**Hand-over after the visit to the kitchenware chain**

They want a hand-cranked apple peeler, corer and slicer for home cooks who bake or dry fruit by the bowl. Their customers complain of tools that wander over the worktop and of having to wind the fruit back after every apple. Volume is 100,000 a year.

What it has to do:
- Take apples from 50 to 90 mm across, and as tall.
- Leave one continuous spiral, 5.5 to 7.5 mm thick, and take out a core no wider than 30 mm.
- Peel at a depth the user can set, at least from 1.5 to 3 mm. It must also slice without peeling, and peel without slicing.
- Need no more than 25 N at the hand on the crank.
- Let the user pull the fruit holder straight back after each apple. Whatever frees it takes no more than 15 N.
- Stand anywhere on a smooth kitchen worktop, not only at an edge, and leave no mark. With 25 N on the crank handle in any direction it must neither tip nor creep. Fixing or freeing it takes one hand and no more than 30 N.

Limits:
- It ships assembled in their standard carton, 370 x 160 x 165 mm inside.
- Mass at most 0.8 kg, because it is lifted in and out of cupboards.
- It is rinsed under the tap and meets fruit acid. Whatever touches the fruit must pass the food-contact rules and must not rust.
- Cost at most 7 euros ex works, packed.

The maker is a mid-sized housewares firm. In-house or close by it has wood turning, plastics and rubber moulding, enamelling, press work, tube and wire bending, die casting in zinc and aluminium, bar turning, cold heading, grinding, extrusion, welding, heat treatment, plating and powder coating. Springs are wound to order, and standard fasteners come from catalogue suppliers.

# The design

**What the hand does to the base**

I start with the worktop, because that is the complaint. The fruit has to turn and move past cutters, so there is a long shaft with a crank behind it. Drawn right back, the middle of the grip is about 290 mm behind the centre of the base. On a base 125 mm across, 25 N pressed down there acts 228 mm outside the rim: 25 x 0.228 = 5.7 N m of tipping. Held by weight alone, that needs 5.7 / (0.0625 x 9.81) = 9.3 kg, against 0.8 allowed. A table clamp would hold, but only at an edge. That leaves suction.

A rubber pad seals on a ring of 111 mm inside diameter, which is 97 cm². A cranked 6 mm rod lifts its middle by 4.5 mm. Under load the rim, plate and rod give, and I expect about 3 mm to remain. That roughly doubles the 22 cm³ of trapped air, so the pressure falls by about half: 0.05 MPa x 9,700 mm² = 485 N. I count on 385 N, which resists tipping with 385 x 0.060 = 23 N m about the cover's rim.

The rod's throw is 2.3 mm, so the pad resists with at most 385 x 2.3 = 890 N mm, or 17 N at the handle before friction. The throw stops 5 degrees past dead centre, so the pull keeps it locked. The stop is the lifting plate, which sits in rubber and yields a little.

**Feeding forward, pulling straight back**

The fruit could stand still while the cutters travel round it, but then peeler and knife both need a carriage. I turn and feed the fruit past cutters that stay on the frame, so only the shaft travels. A full nut on a threaded shaft would need 14 turns back after a 90 mm apple. A machined half-nut opens, but it needs its own guide, and the 7 euros speak against it. I let a stamped lever do the job: its 1.5 mm edge drops into a 2.5 mm helical groove in the shaft and acts as the nut. The lead is 6.5 mm, which is the slice thickness.

A spring holds the pawl in with 11 N at a 15.8 mm arm, or 174 N mm. That is about 4 N at the 46 mm tail and an estimated 7 N at the thumb pad. Swung 6.5 degrees, the pawl draws back about 2.4 mm from a groove 1.2 mm deep, and the shaft slides freely. The feed pushes the pawl back against the front bearing's boss, 0.3 mm behind it, so the rivet isn't left to take the thrust alone.

The stroke is 154 mm. Drawn back, the prong tips are about 105 mm from the knife, so a 90 mm apple goes in. At the forward end the front of the fork hub has come out of the coring ring, and the pawl runs idle in a ring groove.

The shaft is 9.35 mm C45 in 9.5 mm bores. With 25 N on the grip, 199 mm behind the rear bearing, the 7 mm groove root sees 4,960 / 33.7 = 147 MPa. The 4.6 mm neck at the crank sees about 185 MPa in bending and torsion, if its shoulder takes no share. C45 yields at 340 MPa or more, so neither bends for good, but fatigue at these notches has still to be worked out. Crank and fork screw on with right-hand threads that cranking tightens, and thread-locker holds them when someone cranks backwards.

**One frame for four alignments**

Two bearings, the peeler's pin and the coring blade's seat must agree. Strip parts screwed together would add up their errors, so one casting carries all four, with both bearings reamed in one pass. Its volume is about 45 cm³. In zinc it would weigh some 180 g more than in aluminium and take the machine past 0.8 kg, so it is A380. The main walls are 3.2 to 4.2 mm at the middle, and thin outward where they have their 1.5 degrees of draft.

A closed box section would resist twist better, but it can't be drawn from a simple die. So far I have kept the open flange and web, but they twist too far at the ring, as the check shows.

The axis stands 130 mm up. A 90 mm apple clears the beam's highest point by 32 mm, and the grip on its 67 mm crank passes 53 mm above the worktop, which leaves room for knuckles. The crank can also hang down inside the carton.

**Following the skin**

A fixed peeler suits one diameter only. Mine swings on an arm with a torsion spring. A cast nose rides on the skin, and a U-shaped blade stands 3 mm beyond it, adjustable by 2.3 mm each way under a wing screw. The spring gives about 10.4 N mm per degree. Wound up 57 degrees, that is 590 N mm, or nearly 7 N at the edge, 87 mm from the pin. Pulled right back, the arm is caught by a lock lever at 27 degrees, where the edge is 51 mm from the axis and a 90 mm apple passes unpeeled. A stop screw sets how near the loop rests to the fork.

**Core and spiral**

One piece of 0.8 mm stainless 420 carries both the ring and the knife. The ring's ground mouth cuts a core about 27 mm across. The seat is slanted 2.5 degrees, the spiral's own slope at 24 mm radius, and the blade leans out 5 degrees, so that the plate lies along the cut. Its foot stands on a cast shelf that takes the knife's push. With the wing nut slackened, the blade swings aside for peeling only. After 113 degrees its foot meets the inner end of the same shelf; without that stop the ring would come down on the worktop and could scratch it. The foot is cut back at its outer corner, because a square one would reach 5 mm into a 90 mm apple there.

**Making and buying**

At 100,000 a year, dies pay. Frame, crank and arm are aluminium die castings, and the fork hub is plated zinc. Release lever, lock lever, lifting plate, blade cap and peeling blade come from progressive dies, with bend radii and hole margins to suit. Pins and prongs are cold headed, the shell is drawn, the coring blade is pressed and ground, the suction rod and the arm's spring are bent from wire, and the pad is moulded round its primed plate. The two small springs are coiled to order. The shaft is turned, its groove cut, and plated. Its threads are cut undersize to leave room for the plating. Grip and lever tip are injection moulded. I buy the pan screws, wing screw, wing nut, washer and retaining clip.

**Putting it together**

The shell goes on the frame with two screws from below, then the pad. The rod threads through wall, stirrups and wall, and gets its clip and tip. The blade screw must go in before the arm, which would bar its way. The arm goes in with its spring already on its sleeve, and the spring's end hooks through the rib on the way. Its pin, lock lever and stop screw follow. The shaft passes through the bearings bare, because neither crank nor hub would fit. Release lever, crank, grip and fork follow, then the peeling blade with its cap, and the coring blade.

**Check against the brief**

- Apples 50 to 90 mm: met for room and swing. The peeler's force falls to about 5.5 N on the smallest, and a little lower once the spring has settled, so small fruit may peel patchily. That is to be tried on 50 mm apples, and the arm's spring made stronger if they do.
- Slice 6.5 mm and core about 27 mm: met. That the spiral stays in one piece is to be tested.
- Peel depth: met; the loop stands 0.7 to 5.3 mm beyond the nose.
- Slicing only and peeling only: met. Swung aside against its stop, the coring blade clears the largest fruit by 3 mm and the worktop by about 19 mm.
- 25 N at the crank: to be tested. It gives 25 x 0.067 = 1.7 N m, and I don't know what a hard apple asks.
- Straight return and 15 N to free it: met, at an estimated 7 N, rising to about 8 N at full swing.
- Anywhere on a smooth worktop: met; the pad needs no edge, and the grip passes 53 mm above the top. No mark: the swung blade stays off the worktop; the pad is to be tested, because it is black rubber.
- Tipping: met by this sum. The worst case is a pull up and forward with the grip at the top and the shaft drawn back: 25 x 0.40 = 10 N m about the front rim, against 23 N m. About the base's centre it is 8.8 N m, and one side of the rim is unloaded only at 385 x 0.059 / 2 = 11 N m. That sets the base's size: one of 112 mm would pull 300 N at the same vacuum and unload at 300 x 0.0525 / 2 = 7.9 N m, so its pad could leak there. Creeping: to be tested. 25 N sideways at the grip needs a friction of at least 7.3 / (385 x 0.059) = 0.32 at the seal, and the worktop may be wet. How long the vacuum lasts is also to be tested.
- One hand and 30 N to fix or free: to be tested. A single lever does both, at 17 N plus friction, or 21 N plus friction if the pad reaches the full 485 N.
- Carton: met. With the shaft forward, the crank down and the arm at rest it measures about 334 x 151 x 146 mm; the thumb pad is the highest point.
- Mass: met, about 0.72 kg.
- Food contact and rust: to be tested. Blades and prongs are stainless, but the plated hub and the coated nose also touch the fruit.
- 7 euros: not costed, so not shown; pieces, assembly and packing have to be priced before release. The stamped lever as nut, the single frame casting and the bought fasteners serve it.

The main weak spot is the fork in the ring. Running true it clears by 1.7 mm, and play in the bearings can take 0.45 mm of that. At the full 25 N I estimate that the open frame twists by 2.4 mm there, which makes 2.85 mm against 1.7 mm. That is a miss: unless the core itself guides the fork through, the hub strikes the ring and can lose its nickel. It stays open until the frame has a stiffer section, even at the price of a more complex die, and the sum comes out below the clearance.

design.py (build123d, millimetres) builds the pieces and their assembly, and ends with product, the parts list, where each made piece names the folder of its shop programs. Its other words: bodies: what moves as one, the first standing still; joins: how the copies of a body hold; joints: a tree, each at 0 in the pose drawn; after: joints that move first; holds_by: the pair that keeps a setting, or hand, or load; stops: copies that meet at the end of a range; followers: pushed along until they touch; springs: their two ends; order: each copy with the way it comes from, and how far; show: about six seconds of the product at work; comes_out: pulls right out; slings: cloth or cord fast to two bodies; yearly: how many are made in a year; spec: the ratings, loads, sizes and flows of such a product; turn: leaves its place by turning; aside: pushed off its place meanwhile. Part 1 of 2:

FILE: design.py
"""Hand-cranked apple peeler, corer and slicer on a suction base."""

from math import acos, atan2, cos, degrees, hypot, radians, sin, tan

from build123d import *


DRAFT, PLAY, KNURL = 1.5, 0.15, 0.09  # degrees on castings; off the diameter of a pivot; onto that of a knurled shank in its reamed hole
SLOPE = tan(radians(DRAFT))
PITCH, TAP_DRILL = {4: 0.7, 5: 0.8, 6: 1.0}, {4: 3.3, 5: 4.2, 6: 5.0}
PLATE_ROOM = {5: 0.08, 6: 0.15}  # off the pitch diameter of grip screw and shaft ends, for their plating and the hub's

# Frame
AXIS_Z, BORE_D = 130, 9.5
FRAME_W, FLANGE_T, WEB_T, BEARING_L, HEEL_R = 21, 3.4, 3.2, 7.6, 10
THRUST_GAP = 0.3  # the feed presses the pawl against the front bearing's boss
REAR_X, WEB_X, POST_X, END_X, END_T = -92, -49.5, -31, 119.5, 4.2
BEAM_Z, LATCH_Z, RIB_Z, BRIDGE_Z = 30, 44, 49.5, 122.3
STEP_Z, STEP_H, STEP_W = 75.5, 0.9, 17.6
BOSS_X, BOSS_D = 17, 8.8
BOSS_TAP, BOSS_DRILL, SEAT_L, SCREW_HOLE = 11, 14, 46, 4.5  # two M4 screws from inside the base
LUG_X, LUG_T, HUMP_X, HUMP_HOLE = 66, 4.2, 81.5, 4
PIVOT_Y, PIVOT_Z, PIN_D = 21, 40, 5
STUD_Y, STUD_Z, STUD_HOLE = 3, 61.5, 5.2
PEG_Z, PEG_D, PEG_NECK = 91.5, 5.6, 4
LEDGE_Z, LEDGE_T = 90, 2.6  # stops the release lever

# Shaft: its square groove is a right-hand helix, so a clockwise turn feeds the fruit by one slice
SHAFT_D, LEAD, GROOVE_W, GROOVE_D = BORE_D - PLAY, 6.5, 2.5, 7
CRANK_X, HUB_X, RUNOUT_X, RUNOUT_W, RUNOUT_D = -169, 54.5, -101, 5, 6.8
STUB_D, STUB_L, RELIEF_D, RELIEF_W = 6, 8.5, 4.6, 2  # M6 ends: crank and fork are screwed to their shoulders with thread-locker

# Crank, grip and fork
CRANK_R, CRANK_W, CRANK_T, CRANK_ANGLE, GRIP_BOSS, GRIP_SINK = 67, 12.5, 5, -7, 5, 6.4
GRIP_L, GRIP_D = 53, 20
GRIP_BORE, GRIP_SEAT, GRIP_MOUTH, GRIP_SLOT = 7.3, 24, 12, (1.2, 1.5)
NECK_HOLE, NECK_DEPTH = 5.1, 1.5  # room for the grip screw's unthreaded neck, so that its shoulder seats
GRIP_THREAD, GRIP_SHANK, GRIP_SCREW_TOP = GRIP_BOSS + CRANK_T, GRIP_SEAT + 0.6, GRIP_SEAT + 3.6
HUB_D, HUB_FLAT, PRONG_R, PRONG_D, FORK_ANGLE = 21, 7.6, 6.8, 4, 102
PRONG_L, PRONG_TAPER, PRONG_TIP = 35, 21, 1.9

# Release lever, drawn about its rivet; a dish stands it off the post
LEVER_Y, LEVER_Z, LEVER_T, LEVER_SWING = -14, 109, 1.5, 6.5
DISC_D, DISH_D, DISH_H, RIVET_D, RIVET_SHANK, RIVET_HOLE = 20.4, 8.2, 3, 5, 3.5, 3.6
HOOK_AT, HOOK_HOLE, TAIL_L, TAIL_IN, TAIL_OUT = (16.5, 8), 2.6, 46, 0.5, -6
SPRING_ARM = [(TAIL_IN, 0), (20.3, 5.4, 3.3), (20.3, 11.8, 3.3), (7, 11.8, 2.5)]
PAWL = [(7, 17.7, 1), (11.7, 21, 1.7), (8.2, 23.6, 1), (7.8, 28.5, 1.2), (5.2, 27.5, 1.5), (2, 17.9, 1.1)]
THUMB_ROOT, FOOT_ROOT = [(-0.5, 20.7), (-6.5, 26)], [(TAIL_OUT, -TAIL_L), (TAIL_IN, -TAIL_L)]
LEVER_OUTLINE = [*FOOT_ROOT, *SPRING_ARM, *PAWL, *THUMB_ROOT, (-7.8, 24.5, 1.5), (-3.5, 14, 8), (TAIL_OUT, 0)]
LEVER_FLANGES = [(*THUMB_ROOT, -68, [(0, 0), (8, 0), (18, 1.5, 5), (18, 15, 6), (5, 13, 6)]),
                 (*FOOT_ROOT, 90, [(0, 0), (6.5, 0), (6.5, 5.5, 3), (0, 5.5, 3)])]
PULL_X, PULL_D, PULL_WIRE = -25, 9, 1
PULL_STRETCH = 6.5

# Peeling arm, drawn about its pin with the stem upright; it leans by ARM_TILT as it rides on the fruit
ARM_X, ARM_W, STEM_T, SLEEVE_D = 101, 9, 7, 9.4
ARM_TILT, REST_TILT, LATCH_TILT, FULL_TILT = 20, 5, 27, 33
# Toe and heel meet the beam: the toe keeps the loop off the fork when the stop screw is out, the heel ends the swing
TOE_AND_HEEL = [(0, 2), (-12.5, -4.2, 1.4), (-12.5, -7.6, 1.4), (-4.3, -6.5, 2), (-4.5, -13.4, 1.4), (-0.8, -13.4, 1.4), (2.5, 0)]
SCREW_U, FOOT_V, FOOT_T, STOP_SCREW_L, STOP_SPRING_D, STOP_SPRING_WIRE = -17, 6.2, 6.6, 20, 6.2, 0.7
COIL_X, COIL_R, COIL_WIRE, COIL_PITCH, COIL_TURNS = 81, 6.3, 2, 2.15, 6
COIL_BEND, COIL_TAIL, COIL_HOOK, COIL_REACH, COIL_TOE = 3.5, 13, 105, 12, 8
COIL_PRELOAD = 57

# Peeling head: the loop stands PEEL_GAP beyond the nose, and slides with its cap by DEPTH_SET each way.
# Each leg of the loop has a tab that lies on the head, and the wing screw squeezes both tabs under the cap
HEAD_AT, HEAD_ANGLE, HEAD_W, HEAD_T, NOSE_L, WING_SCREW_L = (22.5, 87), 10, 15.6, 6.5, 29.5, 10
LOOP_T, LOOP_W, LOOP_R, LOOP_BEVEL, LOOP_LAND, PEEL_GAP = 0.5, 6, 8.1, 1.5, 0.05, 3
TAB_L, TAB_W, TAB_R = 20, 4.5, 0.8
CAP_T, CAP_L, CAP_H, CAP_SLOT, DEPTH_SET = 0.8, 22, 7.5, 5.4, 2.3
LOOP_SPREAD = 8  # degrees that the loop is formed open, so that its legs press onto the cap's pegs
DIMPLE_D, DIMPLE_H, DIMPLE_Z, DIMPLE_HOLE = 2.4, 0.45, -4.4, 2.5
LOOP_Y, CAP_IN, SLOT_L = NOSE_L + PEEL_GAP - LOOP_R, LOOP_R + LOOP_T + 0.02, 2 * DEPTH_SET + 5
PEG_HOLE_Z = -DIMPLE_Z - LOOP_T - TAB_R
LOOP_FLANGE = ((0, TAB_L / 2), (0, -TAB_L / 2), 90, [(0, 0), (TAB_L, 0), (TAB_L, TAB_W, 1), (0, TAB_W, 1)])
CAP_SIDE = [(0, 0), (CAP_L, 0), (CAP_L, CAP_H - CAP_T, 1.5), (0, CAP_H - CAP_T, 1.5)]
CAP_FLANGES = [((s * (CAP_IN - CAP_T), -s * CAP_L / 2), (s * (CAP_IN - CAP_T), s * CAP_L / 2), -90, CAP_SIDE) for s in (1, -1)]

# Lock lever, drawn about its pin: its tooth slides on the rib, drops behind it when the arm is pulled back, and holds at LATCH_TILT.
# Lifted by LOCK_LIFT its tail meets the arm's sleeve, so it always falls back
LOCK_AT, LOCK_T, LOCK_PIN_D, LOCK_LIFT = (-7.5, 9.5), 1.2, 4, 45
LOCK_SHANK, LOCK_DEPTH = 3, 6.5
LOCK_TAB = [(-43, 6), (-51, 11)]
LOCK_TOOTH = [(-22, -5, 0.8), (-18, -5, 0.6), (-18, -7.5, 0.6), (-13, -7.5, 2), (-9, -4.6, 4)]
LOCK_TAIL = [(2.5, -4.6, 5), (9.5, -0.8, 1.5), (9.5, 2.5, 1.5)]
LOCK_OUTLINE = [*LOCK_TAIL, (1, 4.6, 10), (-21, 3.4, 30), (-37.5, 7.5, 1), (-41, 4.2, 1), *LOCK_TAB, (-53.5, 7, 1.5), (-41, -0.6, 20),
                (-25, -2.2, 3), *LOCK_TOOTH]
LOCK_FLANGES = [(*LOCK_TAB, -90, [(0, 0), (9.4, 0), (9.4, 5.5, 2.5), (0, 5.5, 2.5)])]

# Coring and slicing blade, drawn about its ring. Its seat is slanted by KNIFE_SET, and from KINK above the stud it leans out
# by KNIFE_LEAN, so that the whole plate follows the spiral that its edge cuts
CORER_T, RING_D, RING_H, RING_FLARE = 0.8, 25, 5.5, 1.6
RING_EDGE = [(RING_D / 2 + 1, 0.3), (RING_D / 2, 3.3)]  # ground mouth
KNIFE, KNIFE_ANGLE, KNIFE_LAND = [(-2, -11), (-14.5, -62)], 15, 0.1
KNIFE_BEVEL = (2.3, 44)  # along the edge, from the ring's collar to beyond the largest fruit; it ends above the kink
CORER_END = -77
CORER_OUTLINE = [KNIFE[0], (*KNIFE[1], 8), (-13, CORER_END, 2), (21, CORER_END, 2), (32, -50, 20), (21, 7, 18), (2, 13.3), (0, 0)]
BEAD, BEAD_R, BEAD_H = [(-2, -52), (17.5, -15)], 3, 1.1
WASHER_D, WASHER_T, NUT_ANGLE, BLADE_SCREW_L = 20, 1.5, -22, 16
KNIFE_LEAN, KINK = 5, 11.5
KNIFE_SET, KNIFE_SEAT = 2.5, 0.9
SHELF_AT, SHELF_T, SHELF_H = (13, 19.5), 4, 2  # the foot stands on a shelf, which centres the ring and takes the knife's push
CORER_SWING = 112.8  # swung aside, the foot's other corner meets the shelf's inner end, which keeps the ring off the worktop

# Suction base: the lever's crank lifts the pad's middle by about twice THROW, and stops OVER_CENTRE past dead centre, with finger room under its tip.
# The air left in the pad's hollow limits its pull to about 385 N; two stirrups bring that to the rod near its bearings
BASE_D, RIM_Z, SHELL_T, SHELL_D, SHELL_RIM, SHOULDER_Z, CROWN = 125, 5.4, 1.2, 115, 120.4, 24.3, 2.3
ROD_D, ROD_Z, ROD_HOLE, ROD_BEND, HANDLE_Y, HANDLE_L = 6, 16, 6.8, 8, -77, 61
TIP_D, TIP_L = 9.2, 19
TIP_END, TIP_BORE, BARB_D, BARB_L = 2, 5.7, 6.8, 1.5  # the tip is pushed over a head on the rod
THROW, THROW_L, RAMP, OVER_CENTRE, LOCKED, ROD_END = 2.3, 75, 11, 5, 170, 62.5
PLATE_D, PLATE_T, PLATE_Z, KEY_R, KEY_D = 77, 1.5, 4.6, 22, 6
STIRRUP_Y, STIRRUP_LEG, STIRRUP_BAR = 32.5, 6, 2.8
PAD_HOLLOW, PAD_TOP, SEAL_W, RIDGE_GAP = 2.5, 7.3, 7, 16
THROW_X, THROW_Z = THROW * sin(radians(OVER_CENTRE - LOCKED)), THROW * cos(radians(OVER_CENTRE - LOCKED))
LIFT = THROW - THROW_Z
HANDLE = [(0, -58, 0), (-5.5, -68.5, 0), (-25, HANDLE_Y, 0), (-HANDLE_L, HANDLE_Y, 0)]  # bends at the wall, so it can't slide in
ROD_PATH = [(0, ROD_END, 0), (0, THROW_L / 2 + RAMP, 0), (THROW_X, THROW_L / 2, THROW_Z),
            (THROW_X, -THROW_L / 2, THROW_Z), (0, -THROW_L / 2 - RAMP, 0), *HANDLE]
WINDOW_X, WINDOW_TOP = (-THROW - ROD_D / 2 - 0.4, ROD_D / 2 + THROW * sin(radians(OVER_CENTRE))), ROD_Z + THROW_Z + ROD_D / 2
STIRRUP_X = (WINDOW_X[0] - STIRRUP_LEG, WINDOW_X[1] + STIRRUP_LEG)
STIRRUP_H = WINDOW_TOP - PLATE_Z - 2 * PLATE_T

# Places that follow from the sizes
SPINDLE = Plane.YZ.location * Pos(0, AXIS_Z)
ARM = Plane.YZ.offset(ARM_X).location * Pos(PIVOT_Y, PIVOT_Z) * Rot(Z=-ARM_TILT)
HEAD = Pos(*HEAD_AT) * Rot(Z=-HEAD_ANGLE) * Plane((0, 0, 0), (0, 0, -1), (0, 1, 0)).location
STUD = Plane.YZ.offset(END_X + KNIFE_SEAT).location * Pos(STUD_Y, STUD_Z) * Rot(Y=-KNIFE_SET)
STUD_GRIP = END_T + KNIFE_SEAT + 0.01
LEANING = STUD * Pos(0, KINK) * Rot(X=KNIFE_LEAN)
CORER = Location(Plane(LEANING).offset(RING_EDGE[1][1]).intersect(Axis(SPINDLE)), LEANING.orientation) * Pos(Z=-RING_EDGE[1][1])
CORER_FOOT, KINK_Y = CORER.inverse() * STUD, (CORER.inverse() * LEANING).position.Y
SHELF_Y = KINK - (KINK_Y - CORER_END) / cos(radians(KNIFE_LEAN)) - PLAY / 2
EAR_X, EAR_T = POST_X + LEVER_Y * SLOPE, FLANGE_T + 2 * LEVER_Y * SLOPE
LEVER_X = EAR_X + PLAY + DISH_H
PAWL_X = LEVER_X + LEVER_T / 2
SLEEVE_FROM, SLEEVE_TO = LUG_X + LUG_T - 0.1 - ARM_X, END_X - END_T + 0.1 - ARM_X
ANVIL_Z = PIVOT_Z - SCREW_U * sin(radians(REST_TILT)) - 0.1
COIL_TOP, COIL_END = PIVOT_Z + COIL_R, (ARM * Pos(STEM_T / 2 + COIL_WIRE / 2, COIL_REACH)).position - ARM.position
COIL_LEG = (COIL_END.length ** 2 - COIL_R ** 2) ** 0.5
COIL_WRAP = COIL_TURNS * 360 + 90 - degrees(atan2(COIL_END.Z, COIL_END.Y) + acos(COIL_R / COIL_END.length))
PULL_FROM = Vector(PULL_X, 0, PEG_Z - PEG_NECK / 2 - PULL_WIRE / 2)
PULL_TO = Vector(PULL_X, LEVER_Y + HOOK_AT[0], LEVER_Z + HOOK_AT[1] - 0.5)
PULL_L, STOP_SPRING_L = (PULL_TO - PULL_FROM).length, STOP_SCREW_L - FOOT_V - FOOT_T
LOW = (Align.CENTER, Align.CENTER, Align.MIN)


def knurled(d, length):
    """Half section of a knurled shank for a hole of d, from its tip up to z = 0."""
    return [(0, -length), (d / 2 - 0.25, -length), ((d + KNURL) / 2, 1 - length), ((d + KNURL) / 2, 0)]


def shoulder(d, length, head_d, head_h):
    """Half section of a pivot's shoulder for a hole of d, and its head, from z = 0 up."""
    r = (d - PLAY) / 2
    return [(r, 0), (r, length), (head_d / 2, length), (head_d / 2, length + head_h, 0.65 * head_h), (0, length + head_h)]


# Half sections of the headed pieces
ROLL_R, PIN_L, PIN_KNURL = (5 - 0.65 * PITCH[5] - PLATE_ROOM[5]) / 2, END_X - LUG_X + 1, 3.4
RIVET_GRIP, LOCK_GRIP = LEVER_T + 0.3, LOCK_T + 0.4
GRIP_SCREW = [(0, -GRIP_THREAD), (ROLL_R, -GRIP_THREAD), (ROLL_R, 0), *shoulder(GRIP_BORE - PLAY, GRIP_SHANK, 10.4, GRIP_SCREW_TOP - GRIP_SHANK)]
PRONG_WIRE = PRONG_D - 0.1  # it passes through the hub from behind, and is pressed home on its flat tail
PRONG_TAIL = [(0, -STUB_L), ((PRONG_D + KNURL) / 2, -STUB_L), ((PRONG_D + KNURL) / 2, -1), (PRONG_WIRE / 2, -0.5)]
PRONG_POINT = [(PRONG_WIRE / 2, PRONG_L - PRONG_TAPER), (PRONG_TIP / 2, PRONG_L - 0.8), (PRONG_TIP / 4, PRONG_L)]
RIVET_HEAD = [(RIVET_SHANK / 2, 0), *shoulder(RIVET_D, RIVET_GRIP, 7.6, 1.8)]
LOCK_PIN = [*knurled(LOCK_SHANK, LOCK_DEPTH - 0.5), *shoulder(LOCK_PIN_D, LOCK_GRIP, 6.4, 1.3)]
ARM_PIN = [(0, -PIN_L), (PIN_D / 2 - 0.5, -PIN_L), ((PIN_D - PLAY) / 2, 1 - PIN_L), ((PIN_D - PLAY) / 2, -PIN_KNURL - 0.4),
           ((PIN_D + KNURL) / 2, -PIN_KNURL), ((PIN_D + KNURL) / 2, 0), (3.6, 0), (3.6, 1.3, 0.8), (0, 1.3)]


def outline(corners):
    """A face through corners (x, y) or (x, y, radius)."""
    with BuildSketch() as face:
        with BuildLine():
            FilletPolyline([c[:2] for c in corners], radius=[c[2] if len(c) > 2 else 0 for c in corners], close=True)
        make_face()
    return face.sketch if face.face().normal_at().Z > 0 else Sketch([-face.face()])


def span(u0, u1, v0, v1, radius=0):
    """The corners of a rectangle."""
    return [(u0, v0, radius), (u1, v0, radius), (u1, v1, radius), (u0, v1, radius)]


def turned(corners):
    """A body of revolution about Z through corners (r, z) or (r, z, radius)."""
    with BuildPart() as body:
        with BuildSketch(Plane.XZ):
            add(outline(corners))
        revolve()
    return body.part


def drilled(d, depth):
    """What a twist drill takes out, from z = 0 upward."""
    return turned([(0, 0), (d / 2, 0), (d / 2, depth), (0, depth + 0.3 * d)])


def drafted(corners, width, plane=Plane.XZ, edge=0):
    """A profile on the parting plane, drawn out to both sides with draft, its edges rounded."""
    with BuildPart() as body:
        extrude(outline(corners), width / 2, taper=DRAFT)
        if edge:
            fillet(body.edges().group_by(Axis.Z)[-1], edge)
        mirror(about=Plane.XY)
    return plane.location * body.part


def cast_wall(side, end, edge=0):
    """A wall of the frame, from its side view and its end view, with its edges rounded."""
    with BuildPart() as wall:
        add(drafted(side, 2 * max(abs(c[0]) for c in end) + 1))
        with BuildSketch(Plane.YZ.offset(END_X)):
            add(outline(end))
        extrude(amount=REAR_X - END_X - 1, mode=Mode.INTERSECT)
        if edge:
            fillet(wall.edges(Select.NEW), edge)
    return wall.part


def flange(a, b, angle, corners, t, r=None):
    """A flange on the right of the sheet's edge a-b, bent up by angle at a radius of r, or else t; corners are (along, out, radius)."""
    along, r = (Vector(b) - Vector(a)).normalized(), r or t
    hinge = Axis((*a, t + r if angle > 0 else -r), along * (-1 if angle > 0 else 1))
    with BuildPart() as leaf:
        with BuildSketch(Plane((*a, t), along, (0, 0, -1))):
            add(outline(corners))
        extrude(amount=t)
    with BuildPart() as bent:
        root = Face(Wire.make_polygon([(*a, 0), (*b, 0), (*b, t), (*a, t)]))
        revolve(root, hinge, abs(angle))
        add(leaf.part.rotate(hinge, abs(angle)))
    return bent.part


def cove(corners, radius):
    """The blend between a web and the flange, along the flange's face through corners (x, z)."""
    root = WEB_T / 2 - 0.05
    with BuildPart() as blend:
        with BuildLine(Plane.XZ):
            FilletPolyline(corners, radius=radius)
        x, z = corners[0]
        with BuildSketch(Plane((x, 0, z), (0, x - corners[1][0], 0), (1, 0, 0))):
            add(outline([(0, -0.5), (3, -0.5), (3, -0.12), (root, -0.12, 1.3), (root, 1.3), (0, 1.3)]))
            mirror(about=Plane.YZ)
        sweep()
    return blend.part


def frame_flange():
    """Beam, post and bridge, with both bearings and the ear for the release lever."""
    half, back, under, top = FRAME_W / 2, POST_X - FLANGE_T, BRIDGE_Z - FLANGE_T, AXIS_Z + FRAME_W
    side = [(REAR_X, under, 1.5), (back, under, 4), (back, BEAM_Z, HEEL_R), (END_X - 1, BEAM_Z), (END_X - 1, BEAM_Z + FLANGE_T),
            (POST_X, BEAM_Z + FLANGE_T, HEEL_R - FLANGE_T), (POST_X, top), (POST_X - BEARING_L, top), (POST_X - BEARING_L, BRIDGE_Z, 0.8),
            (REAR_X + BEARING_L, BRIDGE_Z, 0.8), (REAR_X + BEARING_L, top), (REAR_X, top)]
    ear = [(-half, LEVER_Z + 6.5, 1), (LEVER_Y - 5.5, LEVER_Z + 5.2, 4.8), (LEVER_Y - 5.5, LEVER_Z - 5.2, 4.8), (-half, LEVER_Z - 6.5, 1)]
    with BuildPart() as wall:
        add(cast_wall(side, [(-half, 0), (half, 0), (half, AXIS_Z + half, half), (-half, AXIS_Z + half, half), *ear], 0.7))
        for x, height, r in ((REAR_X + BEARING_L, 0.6, 6.5), (POST_X, LEVER_X - THRUST_GAP - POST_X, 6.9)):
            with Locations(SPINDLE * Pos(Z=x)):
                add(turned([(0, -1), (r + 1.6, -1), (r + 1.6, -0.3), (r + 0.2, -0.3, height / 2), (r, height), (0, height)]))
    return wall.part

def end_plate():
    """Drafted inside; a slide forms its outer face, with the seat and the shelf for the coring blade."""
    near, far = -FRAME_W / 2, PIVOT_Y + 8
    with BuildPart() as plate:
        with BuildSketch(Plane.YZ.offset(END_X)):
            add(outline([(0, BEAM_Z), (far, BEAM_Z + far * SLOPE, 9), (far - 2, STUD_Z + 6.5, 4), (0, STUD_Z + 7.5),
                         (near, STUD_Z + 7, 3), (near, BEAM_Z - near * SLOPE, 0.8)]))
        extrude(amount=-END_T)
        with BuildSketch():
            add(outline([(END_X, -far), (END_X, far), *[(END_X - END_T + abs(y) * SLOPE, y) for y in (far, 0, -far)]]))
        extrude(amount=AXIS_Z, mode=Mode.INTERSECT)
        fillet(plate.faces().sort_by(Axis.X)[-1].edges(), 0.7)
        with BuildSketch(Plane(STUD)):
            add(outline([(-11, -8, 2), (11, -8, 2), (11, 5.8, 2), (-11, 5.8, 2)]))
        extrude(amount=-2, taper=-10)
        with BuildSketch(Plane(STUD)) as shelf:
            add(outline(span(*SHELF_AT, SHELF_Y - SHELF_T, SHELF_Y, 0.8)))
        extrude(shelf.sketch, SHELF_H, taper=KNIFE_LEAN)
        extrude(shelf.sketch, -END_T / 2, taper=-KNIFE_LEAN)
    return plate.part

def frame_casting():
    back, under, neck, face = POST_X - FLANGE_T, BRIDGE_Z - FLANGE_T, PULL_X - POST_X, STEP_W / 2
    tail_y = LEVER_Y + TAIL_IN / cos(radians(LEVER_SWING)) + (LEVER_Z - LEDGE_Z - 0.25) * tan(radians(LEVER_SWING))
    root = BEAM_Z + FLANGE_T - 0.25
    with BuildPart() as frame:
        add(frame_flange())
        # Web behind the post
        add(drafted([(REAR_X + 1, under + 1), (REAR_X + 2, under - 6, 4), (WEB_X, under - 8.5, 8), (WEB_X, BEAM_Z + 1, 8),
                     (POST_X + 3, BEAM_Z + 1), (back + 1, BEAM_Z + 7), (back + 1, under + 1)], WEB_T, edge=0.8))
        add(cove([(REAR_X + 3, under), (back, under), (back, BEAM_Z + HEEL_R)], 4))
        # The post's face is raised above the step, and has a low rib below it
        add(cast_wall(span(POST_X - 1, POST_X + STEP_H, STEP_Z, AXIS_Z + FRAME_W),
                      [(-face, 0), (face, 0), (face, AXIS_Z + face, face), (-face, AXIS_Z + face, face)]))
        add(drafted(span(POST_X - 1, POST_X + STEP_H - 0.2, RIB_Z - 2, STEP_Z + 1), WEB_T))
        # Rib along the beam, with the hump that takes the arm spring, and the screw bosses
        hump = [(HUMP_X + 7, LATCH_Z, 2), (HUMP_X + 5, RIB_Z + 3.3, 4.5), (HUMP_X - 2.5, RIB_Z + 3.3, 3), (HUMP_X - 4.5, RIB_Z, 1)]
        add(drafted([(POST_X - 1, RIB_Z), (POST_X - 1, BEAM_Z + 6), (POST_X + 4, BEAM_Z + 2), (END_X - 2, BEAM_Z + 2),
                     (END_X - 2, LATCH_Z), *hump], WEB_T, edge=0.8))
        add(cove([(END_X - 2, BEAM_Z + FLANGE_T), (POST_X, BEAM_Z + FLANGE_T), (POST_X, RIB_Z - 1)], HEEL_R - FLANGE_T))
        with Locations(Pos(COIL_X, 0, COIL_TOP) * Rot(X=90)):
            Cylinder(HUMP_HOLE / 2, 2 * WEB_T, mode=Mode.SUBTRACT)
        with Locations((-BOSS_X, 0, 0), (BOSS_X, 0, 0)):
            add(turned([(0, BEAM_Z + 1), (BOSS_D / 2 + 1.5, BEAM_Z + 1), (BOSS_D / 2 + 1.5, root), (BOSS_D / 2, root, 1.3),
                        (BOSS_D / 2, RIB_Z - 5, 12), (2.2, RIB_Z + 0.6, 1.5), (0, RIB_Z + 0.6)]))
        with Locations((0, 0, BEAM_Z)):
            Box(SEAT_L, FRAME_W, 1, align=LOW)  # flat seat on the base
        # Lug and end plate, which carry the arm pin
        add(cast_wall(span(LUG_X, LUG_X + LUG_T, 0, AXIS_Z),
                      [(0, BEAM_Z + 1), (PIVOT_Y + 6.5, PIVOT_Z - 7, 6), (PIVOT_Y + 6.5, PIVOT_Z + 6.5, 6), (0, RIB_Z - 0.2)], 0.8))
        add(end_plate())
        # Peg for the lever spring, and the ledge that stops the release lever
        with Locations(Plane.YZ.offset(POST_X).location * Pos(0, PEG_Z)):
            add(turned([(0, -1), (PEG_D / 2, -1), (PEG_D / 2, neck - 2), (PEG_NECK / 2, neck - 1), (PEG_NECK / 2, neck + 1),
                        (PEG_D / 2, neck + 2), (PEG_D / 2, neck + 4.5, 0.8), (0, neck + 4.5)]))
        add(cast_wall(span(POST_X - 1.5, LEVER_X + LEVER_T, LEDGE_Z, LEDGE_Z + LEDGE_T, 0.6), span(tail_y, 1, 0, AXIS_Z)))
        # Anvil for the stop screw
        add(cast_wall(span(ARM_X - 4, ARM_X + 4, ANVIL_Z - 3.6, ANVIL_Z, 0.8), span(0, 6.3, 0, AXIS_Z)))
    return frame.part


def make_frame():
    with BuildPart() as frame:
        add(frame_casting())
        for y, z, d, start, end in [(0, AXIS_Z, BORE_D, REAR_X, LEVER_X), (LEVER_Y, LEVER_Z, RIVET_HOLE, EAR_X - EAR_T, EAR_X),
                                    (PIVOT_Y, PIVOT_Z, PIN_D, LUG_X, END_X)]:
            with Locations(Pos((start + end) / 2, y, z) * Rot(Y=90)):
                Cylinder(d / 2, end - start + 2, mode=Mode.SUBTRACT)
        with Locations(STUD):
            Cylinder(2.5, 2 * STUD_GRIP + 2, mode=Mode.SUBTRACT)  # M5
        with Locations((-BOSS_X, 0, BEAM_Z), (BOSS_X, 0, BEAM_Z)):
            add(drilled(TAP_DRILL[4], BOSS_DRILL), mode=Mode.SUBTRACT)
            Cylinder(2, BOSS_TAP, align=LOW, mode=Mode.SUBTRACT)  # M4
    return frame.part


def make_shaft():
    r, stub, neck, start = SHAFT_D / 2, STUB_D / 2, RELIEF_D / 2, RUNOUT_X + RUNOUT_W / 2
    end = [(0, STUB_L), (stub - 0.7, STUB_L), (stub, STUB_L - 0.7), (stub, RELIEF_W), (neck, RELIEF_W), (neck, 0), (r - 0.3, 0), (r, -0.3)]
    runout = [(r, RUNOUT_X), (RUNOUT_D / 2, RUNOUT_X), (RUNOUT_D / 2, RUNOUT_X + RUNOUT_W), (r, RUNOUT_X + RUNOUT_W)]
    with BuildPart() as turn:
        with BuildLine():
            path = Helix(LEAD, LEAD, GROOVE_D / 2)
        with BuildSketch(Plane.XZ):
            with Locations((GROOVE_D / 2, 0)):
                Rectangle(2, GROOVE_W, align=(Align.MIN, Align.CENTER))
        sweep(path=path, is_frenet=True)
    with BuildPart() as shaft:
        add(turned([(a, CRANK_X - b) for a, b in end] + runout + [(a, HUB_X + b) for a, b in end[::-1]]))
        for k in range(int((HUB_X + GROOVE_W - start) / LEAD) + 1):
            with Locations(Pos(Z=start + k * LEAD) * Rot(Z=180 + 360 * (start - PAWL_X) / LEAD)):
                add(turn.part, mode=Mode.SUBTRACT)
    return shaft.part


def crank_casting():
    with BuildPart() as crank:
        with BuildSketch():
            SlotCenterPoint((0, -CRANK_R / 2), (0, 0), CRANK_W)
        extrude(amount=CRANK_T, taper=2)
        fillet(crank.edges().group_by(Axis.Z)[-1], 1.5)
        add(turned([(0, 1), (CRANK_W / 2 - 0.4, 1), (CRANK_W / 2 - 0.7, STUB_L, 0.5), (0, STUB_L)]))
        with Locations((0, -CRANK_R)):
            add(turned([(0, -GRIP_BOSS), (4.8, -GRIP_BOSS, 0.5), (5.1, 0), (0, 0)]))
    return crank.part


def make_crank():
    with BuildPart() as crank:
        add(crank_casting())
        with Locations((0, 0, STUB_L)):
            Hole(STUB_D / 2)
        with Locations((0, -CRANK_R, CRANK_T)):
            CounterSinkHole(2.5, GRIP_SINK / 2, counter_sink_angle=90)  # M5
        with Locations((0, -CRANK_R, -GRIP_BOSS)):
            add(drilled(NECK_HOLE, NECK_DEPTH), mode=Mode.SUBTRACT)
    return crank.part


def grip_body():
    with BuildPart() as grip:
        with BuildSketch(Plane.XZ):
            with BuildLine():
                Polyline((GRIP_MOUTH / 2 + 0.6, GRIP_L), (0, GRIP_L), (0, 0), (5.6, 0), (7.9, 3))
                Spline((7.9, 3), (8.1, 4.5), (7.2, 8), (6.9, 14), (8.3, 26), (GRIP_D / 2, 40), (9.1, 48.5), (GRIP_MOUTH / 2 + 0.6, GRIP_L))
            make_face()
        revolve()
    return grip.part


def grip_bore():
    """Running bore, and the well for the screw's head."""
    bore, mouth = GRIP_BORE / 2, GRIP_MOUTH / 2
    return turned([(0, 0), (bore, 0), (bore + 0.25, GRIP_SEAT), (mouth - 0.6, GRIP_SEAT), (mouth, GRIP_L), (0, GRIP_L)])


def make_grip():
    with BuildPart() as grip:
        add(grip_body())
        add(grip_bore(), mode=Mode.SUBTRACT)
    return grip.part


def make_grip_screw():
    with BuildPart() as screw:
        add(turned(GRIP_SCREW))
        with Locations((0, 0, -GRIP_THREAD)):
            Cylinder(2.5, GRIP_THREAD - 1.5 * PITCH[5], align=LOW)  # M5
        with Locations((0, 0, GRIP_SCREW_TOP - GRIP_SLOT[1])):
            Box(12, GRIP_SLOT[0], 3, align=LOW, mode=Mode.SUBTRACT)
    return screw.part


def hub_casting():
    with BuildPart() as hub:
        with BuildSketch() as plan:
            Circle(HUB_D / 2)
            RegularPolygon(HUB_FLAT, 3, major_radius=False, mode=Mode.INTERSECT)
            fillet(plan.vertices(), 2)
        extrude(amount=STUB_L, taper=1.2)
    return hub.part


def make_fork_hub():
    with BuildPart() as hub:
        add(hub_casting())
        Hole(STUB_D / 2)
        with PolarLocations(PRONG_R, 3):
            Hole(PRONG_D / 2)
    return hub.part


def make_prong():
    return turned([*PRONG_TAIL, *PRONG_POINT, (0, PRONG_L)])


def lever_plan():
    with BuildSketch() as plan:
        add(outline(LEVER_OUTLINE))
        Circle(DISC_D / 2)
        fillet(plan.vertices().filter_by(lambda v: abs(hypot(v.X, v.Y) - DISC_D / 2) < 0.01 and abs(v.Y) > 0.1), 3)
    return plan.sketch


def make_release_lever():
    with BuildPart() as lever:
        extrude(lever_plan(), LEVER_T)
        for bend in LEVER_FLANGES:
            add(flange(*bend, LEVER_T))
        for z, mode in ((0, Mode.ADD), (LEVER_T, Mode.SUBTRACT)):
            with Locations((0, 0, z - DISH_H)):
                Cone(DISH_D / 2, DISH_D / 2 + DISH_H, DISH_H, align=LOW, mode=mode)
        Hole(RIVET_D / 2)
        with Locations(HOOK_AT):
            Hole(HOOK_HOLE / 2)
    return lever.part


def make_lever_rivet():
    return turned([(0, -EAR_T - 1.2), (2.7, -EAR_T - 1.2, 0.9), (2.7, -EAR_T), (RIVET_SHANK / 2, -EAR_T), *RIVET_HEAD])


def ring(d, wall, length):
    with BuildPart() as tube:
        Cylinder(d / 2, length, align=LOW)
        Hole(d / 2 - wall)
    return tube.part


def make_lever_spring():
    return ring(PULL_D, PULL_WIRE, PULL_L)


def make_stop_spring():
    return ring(STOP_SPRING_D, STOP_SPRING_WIRE, STOP_SPRING_L)


def on_head(y, z, radius=0):
    """A corner of the arm's side view, given along and above its head."""
    return (*tuple((HEAD * Pos(0, y, z)).position)[:2], radius)


def arm_head():
    """The seat for the loop's tabs, and the nose that rides on the skin."""
    half, ridge = HEAD_W / 2, (LOOP_R - TAB_R - TAB_W) * SLOPE
    side = [(-18.5, ridge, 2.5), (13, ridge, 3), (19, -4.6, 3), (NOSE_L + 3, -4.6, 1.2), (NOSE_L + 3, -8.2, 1.2), (17, -8.2, 3),
            (12, -HEAD_T, 3), (-18.5, -HEAD_T, 1.5)]
    with BuildPart() as head:
        add(drafted([on_head(*corner) for corner in side], HEAD_W, Plane.XY, 0.7))
        with BuildSketch(Plane(HEAD)):
            add(outline([(-half - 1, -20), (half + 1, -20), (half + 1, 5), (half - 2, NOSE_L, 6), (2 - half, NOSE_L, 6), (-half - 1, 5)]))
        extrude(amount=10, both=True, mode=Mode.INTERSECT)
    return head.part


def arm_casting():
    s, r, top = STEM_T / 2, SLEEVE_D / 2, FOOT_V + FOOT_T
    stem = [(s, 0), (s, 29, 16), on_head(-18, -22, 22), on_head(-18, -3), on_head(-12, -3), on_head(-12, -20, 16), (-s, 31.7, 22)]
    foot = [(-s, top, 1.5), (SCREW_U - 5, top, 1), (SCREW_U - 5, FOOT_V, 1.5), (-9, FOOT_V, 2), (-s, 1)]
    with BuildPart() as arm:
        add(drafted(stem + foot, ARM_W, Plane.XY, 0.7))
        add(drafted(TOE_AND_HEEL, ARM_W - 3, Plane.XY))
        add(arm_head())
        add(turned([(0, SLEEVE_FROM), (r - 0.4, SLEEVE_FROM), (r + 0.1, 0), (r - 0.2, SLEEVE_TO), (0, SLEEVE_TO)]))
    return arm.part


def make_peeling_arm():
    with BuildPart() as arm:
        add(arm_casting())
        Hole(PIN_D / 2)
        with Locations((*LOCK_AT, -ARM_W / 2)):
            add(drilled(LOCK_SHANK, LOCK_DEPTH), mode=Mode.SUBTRACT)
        with Locations(Pos(SCREW_U, FOOT_V + FOOT_T / 2) * Rot(X=90)):
            Cylinder(2, FOOT_T + 1, mode=Mode.SUBTRACT)  # M4
        with Locations(HEAD * Pos(Z=-HEAD_T / 2)):
            Cylinder(2.5, HEAD_T + 1, mode=Mode.SUBTRACT)  # M5
    return arm.part


def make_arm_pin():
    return turned(ARM_PIN)


def make_lock_pin():
    return turned(LOCK_PIN)


def make_lock_lever():
    with BuildPart() as lever:
        with BuildSketch():
            add(outline(LOCK_OUTLINE))
            Circle(LOCK_PIN_D / 2, mode=Mode.SUBTRACT)
        extrude(amount=LOCK_T)
        add(flange(*LOCK_FLANGES[0], LOCK_T))
    return lever.part


def make_arm_spring():
    """One leg hooks through the rib, the other's toe lies behind the stem; the coils go round the arm's sleeve."""
    rise, turn = COIL_PITCH * COIL_WRAP / 360, Rot(Z=90 - COIL_WRAP)
    toe = [(COIL_R, 0, rise), (COIL_R, -COIL_LEG, rise), (COIL_R, -COIL_LEG, rise + COIL_TOE + COIL_BEND)]
    with BuildLine() as first:
        leg = Line((0, COIL_R), (-PIVOT_Y, COIL_R))
        hook = JernArc(leg @ 1, (-1, 0), COIL_BEND, -COIL_HOOK)
        Line(hook @ 1, hook @ 1 + (hook % 1) * COIL_TAIL)
    with BuildLine() as second:
        FilletPolyline([(turn * Pos(p)).position for p in toe], radius=COIL_BEND)
    with BuildPart() as spring:
        with Locations((0, 0, -COIL_WIRE / 2)):
            add(ring(2 * COIL_R + COIL_WIRE + 0.02, COIL_WIRE + 0.02, rise + COIL_WIRE + 0.01))
        for path in (first.wire(), second.wire()):
            with BuildSketch(Plane(path @ 0, z_dir=path % 0)):
                Circle(COIL_WIRE / 2 - 0.005)
            sweep(path=path)
    return spring.part


def make_peeling_blade():
    """The loop, edge up, about the middle of its bend."""
    with BuildPart() as blade:
        with BuildSketch():
            Circle(LOOP_R + LOOP_T)
            Circle(LOOP_R, mode=Mode.SUBTRACT)
            split(bisect_by=Plane.ZX)
            with GridLocations(2 * LOOP_R + LOOP_T, 0, 2, 1):
                Rectangle(LOOP_T, LOOP_Y + TAB_L / 2, align=(Align.CENTER, Align.MAX))
        extrude(amount=LOOP_W)
        add(Plane((LOOP_R + LOOP_T, -LOOP_Y, 0), (0, 0, 1), (-1, 0, 0)).location * flange(*LOOP_FLANGE, LOOP_T, TAB_R))
        mirror(about=Plane.YZ)
        with Locations((0, 0, LOOP_W - LOOP_BEVEL)):
            Cone(LOOP_R, LOOP_R + LOOP_T - LOOP_LAND, LOOP_BEVEL, align=LOW, mode=Mode.SUBTRACT)
        with Locations(Pos(0, -LOOP_Y, PEG_HOLE_Z) * Rot(Y=90)):
            Cylinder(DIMPLE_HOLE / 2, 3 * LOOP_R, mode=Mode.SUBTRACT)
    return blade.part


def make_blade_cap():
    """A slotted channel whose two half-sheared pegs take the loop along when it slides."""
    with BuildPart() as cap:
        with BuildSketch():
            Rectangle(2 * (CAP_IN - CAP_T), CAP_L)
            SlotOverall(SLOT_L, CAP_SLOT, rotation=90, mode=Mode.SUBTRACT)
        extrude(amount=CAP_T)
        for bend in CAP_FLANGES:
            add(flange(*bend, CAP_T))
        for x, mode in ((CAP_IN, Mode.ADD), (CAP_IN + CAP_T, Mode.SUBTRACT)):
            with Locations(*[Pos(s * x, 0, DIMPLE_Z) * Rot(Y=-90 * s) for s in (1, -1)]):
                Cylinder(DIMPLE_D / 2, DIMPLE_H, align=LOW, mode=mode)
    return cap.part


def corer_form(t):
    """All that lies under the drawn sheet's lower face (t = 0) or upper face (t = CORER_T): ring, foot and bead."""
    r, top, bead = RING_D / 2 + t, RING_H + RING_FLARE + t, BEAD_R + t
    a, b = map(Vector, BEAD)
    end = (b - a).length + bead
    with BuildPart() as form:
        add(turned([(0, -10), (110, -10), (110, t), (r, t, RING_FLARE + CORER_T - t), (r, top, RING_FLARE + t), (0, top)]))
        with BuildSketch(Plane.YZ):
            add(outline([(KINK_Y + 2, -1), (KINK_Y + 2, t), (KINK_Y, t, 10 - t), (KINK_Y - 35, t + 35 * tan(radians(KNIFE_LEAN))), (KINK_Y - 35, -1)]))
        extrude(amount=50, both=True)
        with Locations(Plane(a + Vector(0, 0, BEAD_H - BEAD_R), z_dir=b - a)):
            add(turned([(0, -bead), (bead, -bead, bead - 0.01), (bead, end, bead - 0.01), (0, end)]))
    return form.part

def corer_plan():
    with BuildSketch() as plan:
        add(outline(CORER_OUTLINE))
        Circle(RING_EDGE[0][0])
    return plan.sketch

def make_coring_blade():
    a, b = map(Vector, KNIFE)
    with BuildPart() as blade:
        add(corer_form(CORER_T))
        add(corer_form(0), mode=Mode.SUBTRACT)
        extrude(corer_plan(), RING_H, mode=Mode.INTERSECT)
        with Locations(CORER_FOOT):
            Hole(STUD_HOLE / 2)
        add(turned([(0, RING_EDGE[0][1]), *RING_EDGE, (0, RING_EDGE[1][1])]), mode=Mode.SUBTRACT)
        with BuildSketch(Plane(a + (b - a).normalized() * KNIFE_BEVEL[0], Vector(0, 0, 1).cross(b - a), b - a)):
            add(outline([(-1, KNIFE_LAND), (0, KNIFE_LAND), (1 / tan(radians(KNIFE_ANGLE)), KNIFE_LAND + 1), (-1, KNIFE_LAND + 1)]))
        extrude(amount=KNIFE_BEVEL[1] - KNIFE_BEVEL[0], mode=Mode.SUBTRACT)
    return blade.part


def shell_form(t):
    """The room under the shell's inner face (t = 0) or outer face (t = SHELL_T)."""
    r, floor, inset = SHELL_D / 2 - SHELL_T + t, RIM_Z + t, SHELL_T - t
    crown, corner = (0, SHOULDER_Z + CROWN - inset), (r - 0.5, SHOULDER_Z - inset)
    with BuildPart() as form:
        with BuildSketch(Plane.XZ) as side:
            with BuildLine():
                Polyline(crown, (0, -inset), (70 + inset, -inset), (70 + inset, floor), (r, floor), corner)
                TangentArc(crown, corner, tangent=(1, 0))
            make_face()
            fillet(side.vertices().sort_by_distance((r, floor, 0))[0], 2 + inset)
            fillet(side.vertices().sort_by_distance((r, SHOULDER_Z, 0))[0], 2.5 + t)
        revolve()
        with BuildSketch(Plane.XY.offset(BEAM_Z - inset)):
            RectangleRounded(SEAT_L + 3 - 0.9 * inset, FRAME_W + 4 - 0.9 * inset, 4 - 0.45 * inset)
        extrude(amount=-7, taper=-42)
        root = form.edges(Select.LAST).filter_by_position(Axis.Z, SHOULDER_Z - 1, BEAM_Z - 3)
        fillet(root.filter_by(lambda edge: edge.bounding_box().size.Z < 1), 3 + inset)
        fillet(form.edges().group_by(Axis.Z)[-1], 2 + t)
    return form.part


def make_base_shell():
    with BuildPart() as shell:
        add(shell_form(SHELL_T))
        add(shell_form(0), mode=Mode.SUBTRACT)
        Cylinder(SHELL_RIM / 2, BEAM_Z + 1, align=LOW, mode=Mode.INTERSECT)
        with Locations((-BOSS_X, 0, BEAM_Z), (BOSS_X, 0, BEAM_Z)):
            Hole(SCREW_HOLE / 2)
        with Locations(Pos(Z=ROD_Z) * Rot(X=90)):
            Hole(ROD_HOLE / 2)
    return shell.part


def plate_plan():
    """What stays flat of the lifting plate; the rubber is bonded to it, and keys into its holes."""
    with BuildSketch() as plan:
        Circle(PLATE_D / 2)
        Rectangle(PLATE_D, 2 * STIRRUP_Y, mode=Mode.INTERSECT)
        fillet(plan.vertices().filter_by(lambda v: abs(v.Y) > 1), 4)
        with PolarLocations(KEY_R, 4, 45):
            Circle(KEY_D / 2, mode=Mode.SUBTRACT)
    return plan.sketch


def stirrup_flanges():
    (x0, x1), (w0, w1), top = STIRRUP_X, WINDOW_X, STIRRUP_H + STIRRUP_BAR
    window = [(STIRRUP_LEG, 0), (STIRRUP_LEG, STIRRUP_H, 1.5), (x1 - w0, STIRRUP_H, 1.5), (x1 - w0, 0)]
    return [((x1, STIRRUP_Y), (w1, STIRRUP_Y), 90, [(0, 0), *window, (x1 - x0, 0), (x1 - x0, top, 4), (0, top, 4)]),
            ((w0, STIRRUP_Y), (x0, STIRRUP_Y), 90, span(0, STIRRUP_LEG, 0, 1))]


def make_lifting_plate():
    with BuildPart() as plate:
        extrude(plate_plan(), PLATE_T)
        for bend in stirrup_flanges():
            add(flange(*bend, PLATE_T))
        mirror(about=Plane.XZ)
    return plate.part


def pad_body():
    """The shell presses the pad's rim onto the worktop."""
    r, inside = BASE_D / 2, SHELL_D / 2 - SHELL_T
    rim = [(r, 0, 0.5), (r, 3.4, 1), (r - 1.2, 3.6, 0.3), (r - 1.4, RIM_Z, 0.9)]
    ridge = [(inside - 0.3, RIM_Z), (inside - 0.5, RIM_Z + 3.5, 0.8), (inside - 2.6, RIM_Z + 3.5, 0.8)]  # centres it in the shell
    web = [(inside - 3.2, RIM_Z, 1), (PLATE_D / 2 + 4.5, RIM_Z, 2), (PLATE_D / 2 + 1.5, PAD_TOP, 2)]  # guides the rising middle
    hollow = [(0, PAD_HOLLOW), (r - SEAL_W - 2 * PAD_HOLLOW, PAD_HOLLOW, 4), (r - SEAL_W, 0, 2)]
    with BuildPart() as pad:
        add(turned([*hollow, *rim, *ridge, *web, (0, PAD_TOP)]))
        with Locations((0, -inside, RIM_Z), (0, inside, RIM_Z)):
            Box(RIDGE_GAP, 12, 5, align=LOW, mode=Mode.SUBTRACT)
    return pad.part


def make_suction_pad():
    with BuildPart() as pad:
        add(pad_body())
        add(Pos(Z=PLATE_Z) * make_lifting_plate(), mode=Mode.SUBTRACT)
    return pad.part


def make_suction_lever():
    with BuildPart() as lever:
        with BuildLine():
            FilletPolyline(ROD_PATH, radius=ROD_BEND)
        with BuildSketch(Plane.XZ.offset(-ROD_END)):
            Circle(ROD_D / 2)
        sweep()
        with Locations(Pos(HANDLE[-1]) * Rot(Y=90)):
            Cylinder(BARB_D / 2, BARB_L, align=LOW)
    return lever.part


def make_lever_tip():
    floor, pocket = TIP_L - TIP_END, BARB_D / 2 - 0.1
    return turned([(TIP_BORE / 2, 0), (TIP_D / 2, 0), (TIP_D / 2 - 0.2, TIP_L, 3), (0, TIP_L),
                   (0, floor + 0.4), (pocket, floor + 0.2, 0.3), (pocket, floor - BARB_L), (TIP_BORE / 2, floor - BARB_L - 0.4)])


def pan_screw(d, length, head_d, head_h):
    with BuildPart() as screw:
        add(turned([(0, -length), (d / 2 - 0.12 * d, -length), (d / 2, 0.12 * d - length), (d / 2, 0),
                    (head_d / 2, 0), (head_d / 2, head_h, head_h * 0.6), (0, head_h)]))
        with Locations(*[Pos(Z=head_h) * Rot(Z=a) for a in (0, 90)]):
            Box(d, 0.2 * d, head_h, mode=Mode.SUBTRACT)
    return screw.part


def make_stop_screw():
    return pan_screw(4, STOP_SCREW_L, 8, 3.1)


def make_blade_screw():
    return pan_screw(5, BLADE_SCREW_L, 9.5, 3.7)


def make_frame_screw():
    return pan_screw(4, 10, 8, 3.1)


def wings():
    with BuildPart() as head:
        Cone(5, 4, 6.5, align=LOW)
        with BuildSketch(Plane.XZ):
            add(outline([(3, 2), (5, 2.3), (12.5, 8, 3), (12.5, 13, 2), (7.5, 13, 2), (3, 6)]))
            mirror(about=Plane.YZ)
        extrude(amount=1, both=True)
    return head.part


def make_wing_nut():
    with BuildPart() as nut:
        add(wings())
        Hole(2.5)
    return nut.part


def make_wing_screw():
    with BuildPart() as screw:
        add(wings())
        with Locations((0, 0, -WING_SCREW_L)):
            Cylinder(2.5, WING_SCREW_L, align=LOW)
    return screw.part


def make_washer():
    return ring(WASHER_D, (WASHER_D - 5.3) / 2, WASHER_T)


def make_clip():
    return turned([(ROD_D / 2, 1), (4.2, 0), (6, 0), (6, 0.3), (4.3, 0.3), (ROD_D / 2, 1.4)])


if __name__ == "__main__":
    crank = SPINDLE * Pos(Z=CRANK_X - STUB_L) * Rot(Z=CRANK_ANGLE)
    grip = crank * Pos(0, -CRANK_R, -GRIP_BOSS) * Rot(X=180)
    fork = SPINDLE * Pos(Z=HUB_X) * Rot(Z=FORK_ANGLE)
    lever = Plane.YZ.location * Pos(LEVER_Y, LEVER_Z)
    stop = ARM * Pos(SCREW_U, 0) * Rot(X=-90)
    lock = ARM * Pos(*LOCK_AT, -ARM_W / 2) * Rot(Z=ARM_TILT)
    head = ARM * HEAD
    pin = Plane.YZ.location * Pos(PIVOT_Y, PIVOT_Z)
    prong, frame_screw = make_prong(), make_frame_screw()
    assembly = Compound(children=[
        Location() * make_frame(),  # Frame-1
        SPINDLE * make_shaft(),  # Shaft-1
        crank * make_crank(),  # Crank-1
        grip * Pos(Z=0.3) * make_grip(),  # Grip-1
        grip * make_grip_screw(),  # Grip screw-1
        fork * make_fork_hub(),  # Fork hub-1
        *[fork * place * Pos(Z=STUB_L) * prong for place in PolarLocations(PRONG_R, 3)],  # Prong
        lever * Pos(Z=LEVER_X) * make_release_lever(),  # Release lever-1
        lever * Pos(Z=EAR_X) * make_lever_rivet(),  # Lever rivet-1
        Plane(PULL_TO, (1, 0, 0), PULL_FROM - PULL_TO).location * make_lever_spring(),  # Lever spring-1
        ARM * make_peeling_arm(),  # Peeling arm-1
        pin * Pos(Z=END_X) * make_arm_pin(),  # Arm pin-1
        pin * Pos(Z=COIL_X) * make_arm_spring(),  # Arm spring-1
        stop * Pos(Z=STOP_SCREW_L) * make_stop_screw(),  # Stop screw-1
        stop * Pos(Z=FOOT_V + FOOT_T) * make_stop_spring(),  # Stop spring-1
        lock * Pos(Z=-LOCK_T - 0.2) * make_lock_lever(),  # Lock lever-1
        lock * Rot(X=180) * make_lock_pin(),  # Lock pin-1
        head * Pos(0, LOOP_Y, -TAB_R) * Rot(Y=180) * make_peeling_blade(),  # Peeling blade-1
        head * Pos(Z=LOOP_T) * make_blade_cap(),  # Blade cap-1
        head * Pos(Z=LOOP_T + CAP_T) * Rot(Z=-40) * make_wing_screw(),  # Wing screw-1
        CORER * make_coring_blade(),  # Coring blade-1
        STUD * Pos(Z=-STUD_GRIP) * Rot(X=180) * make_blade_screw(),  # Blade screw-1
        STUD * Pos(Z=CORER_T) * make_washer(),  # Washer-1
        STUD * Pos(Z=CORER_T + WASHER_T) * Rot(Z=NUT_ANGLE) * make_wing_nut(),  # Wing nut-1
        Location() * make_base_shell(),  # Base shell-1
        *[Pos(x, 0, BEAM_Z - SHELL_T) * Rot(X=180) * frame_screw for x in (-BOSS_X, BOSS_X)],  # Frame screw
        Location() * make_suction_pad(),  # Suction pad-1
        Pos(Z=PLATE_Z) * make_lifting_plate(),  # Lifting plate-1
        Pos(Z=ROD_Z) * make_suction_lever(),  # Suction lever-1
        Pos(TIP_L - TIP_END - HANDLE_L, HANDLE_Y, ROD_Z) * Rot(Y=-90) * make_lever_tip(),  # Lever tip-1
        Pos(0, SHELL_D / 2 + 0.2, ROD_Z) * Rot(X=-90) * make_clip(),  # Clip-1
    ])


def made(name, material, finish, **more):
    return {name: {"folder": name.lower().replace(" ", "_"), "material": material, "finish": finish, **more}}


def thread(male, d, start, end):
    return {"male": male, "d": d, "pitch": PITCH[d], "from": start, "to": end}


def at(place, *point):
    return list((place * Pos(*point)).position)


X, Y, Z = [1, 0, 0], [0, 1, 0], [0, 0, 1]
BACK, NEAR, DOWN = [-1, 0, 0], [0, -1, 0], [0, 0, -1]
HEAD_UP, HEAD_OUT, SCREW_UP, STUD_OUT = Plane(ARM * HEAD).z_dir, Plane(ARM * HEAD).y_dir, Plane(ARM).y_dir, Plane(STUD).z_dir
FEED_BACK, FEED_ON = 360 * (LEVER_X + LEVER_T - HUB_X) / LEAD, 360 * (LEVER_X - RUNOUT_X) / LEAD
ARM_IN, ARM_OUT = REST_TILT - ARM_TILT, FULL_TILT - ARM_TILT
PRONGS = ["Prong-1", "Prong-2", "Prong-3"]
SILVER = "#c9cbce paint"
product = {
    "name": "Apple peeler, corer and slicer",
    "yearly": 100000,
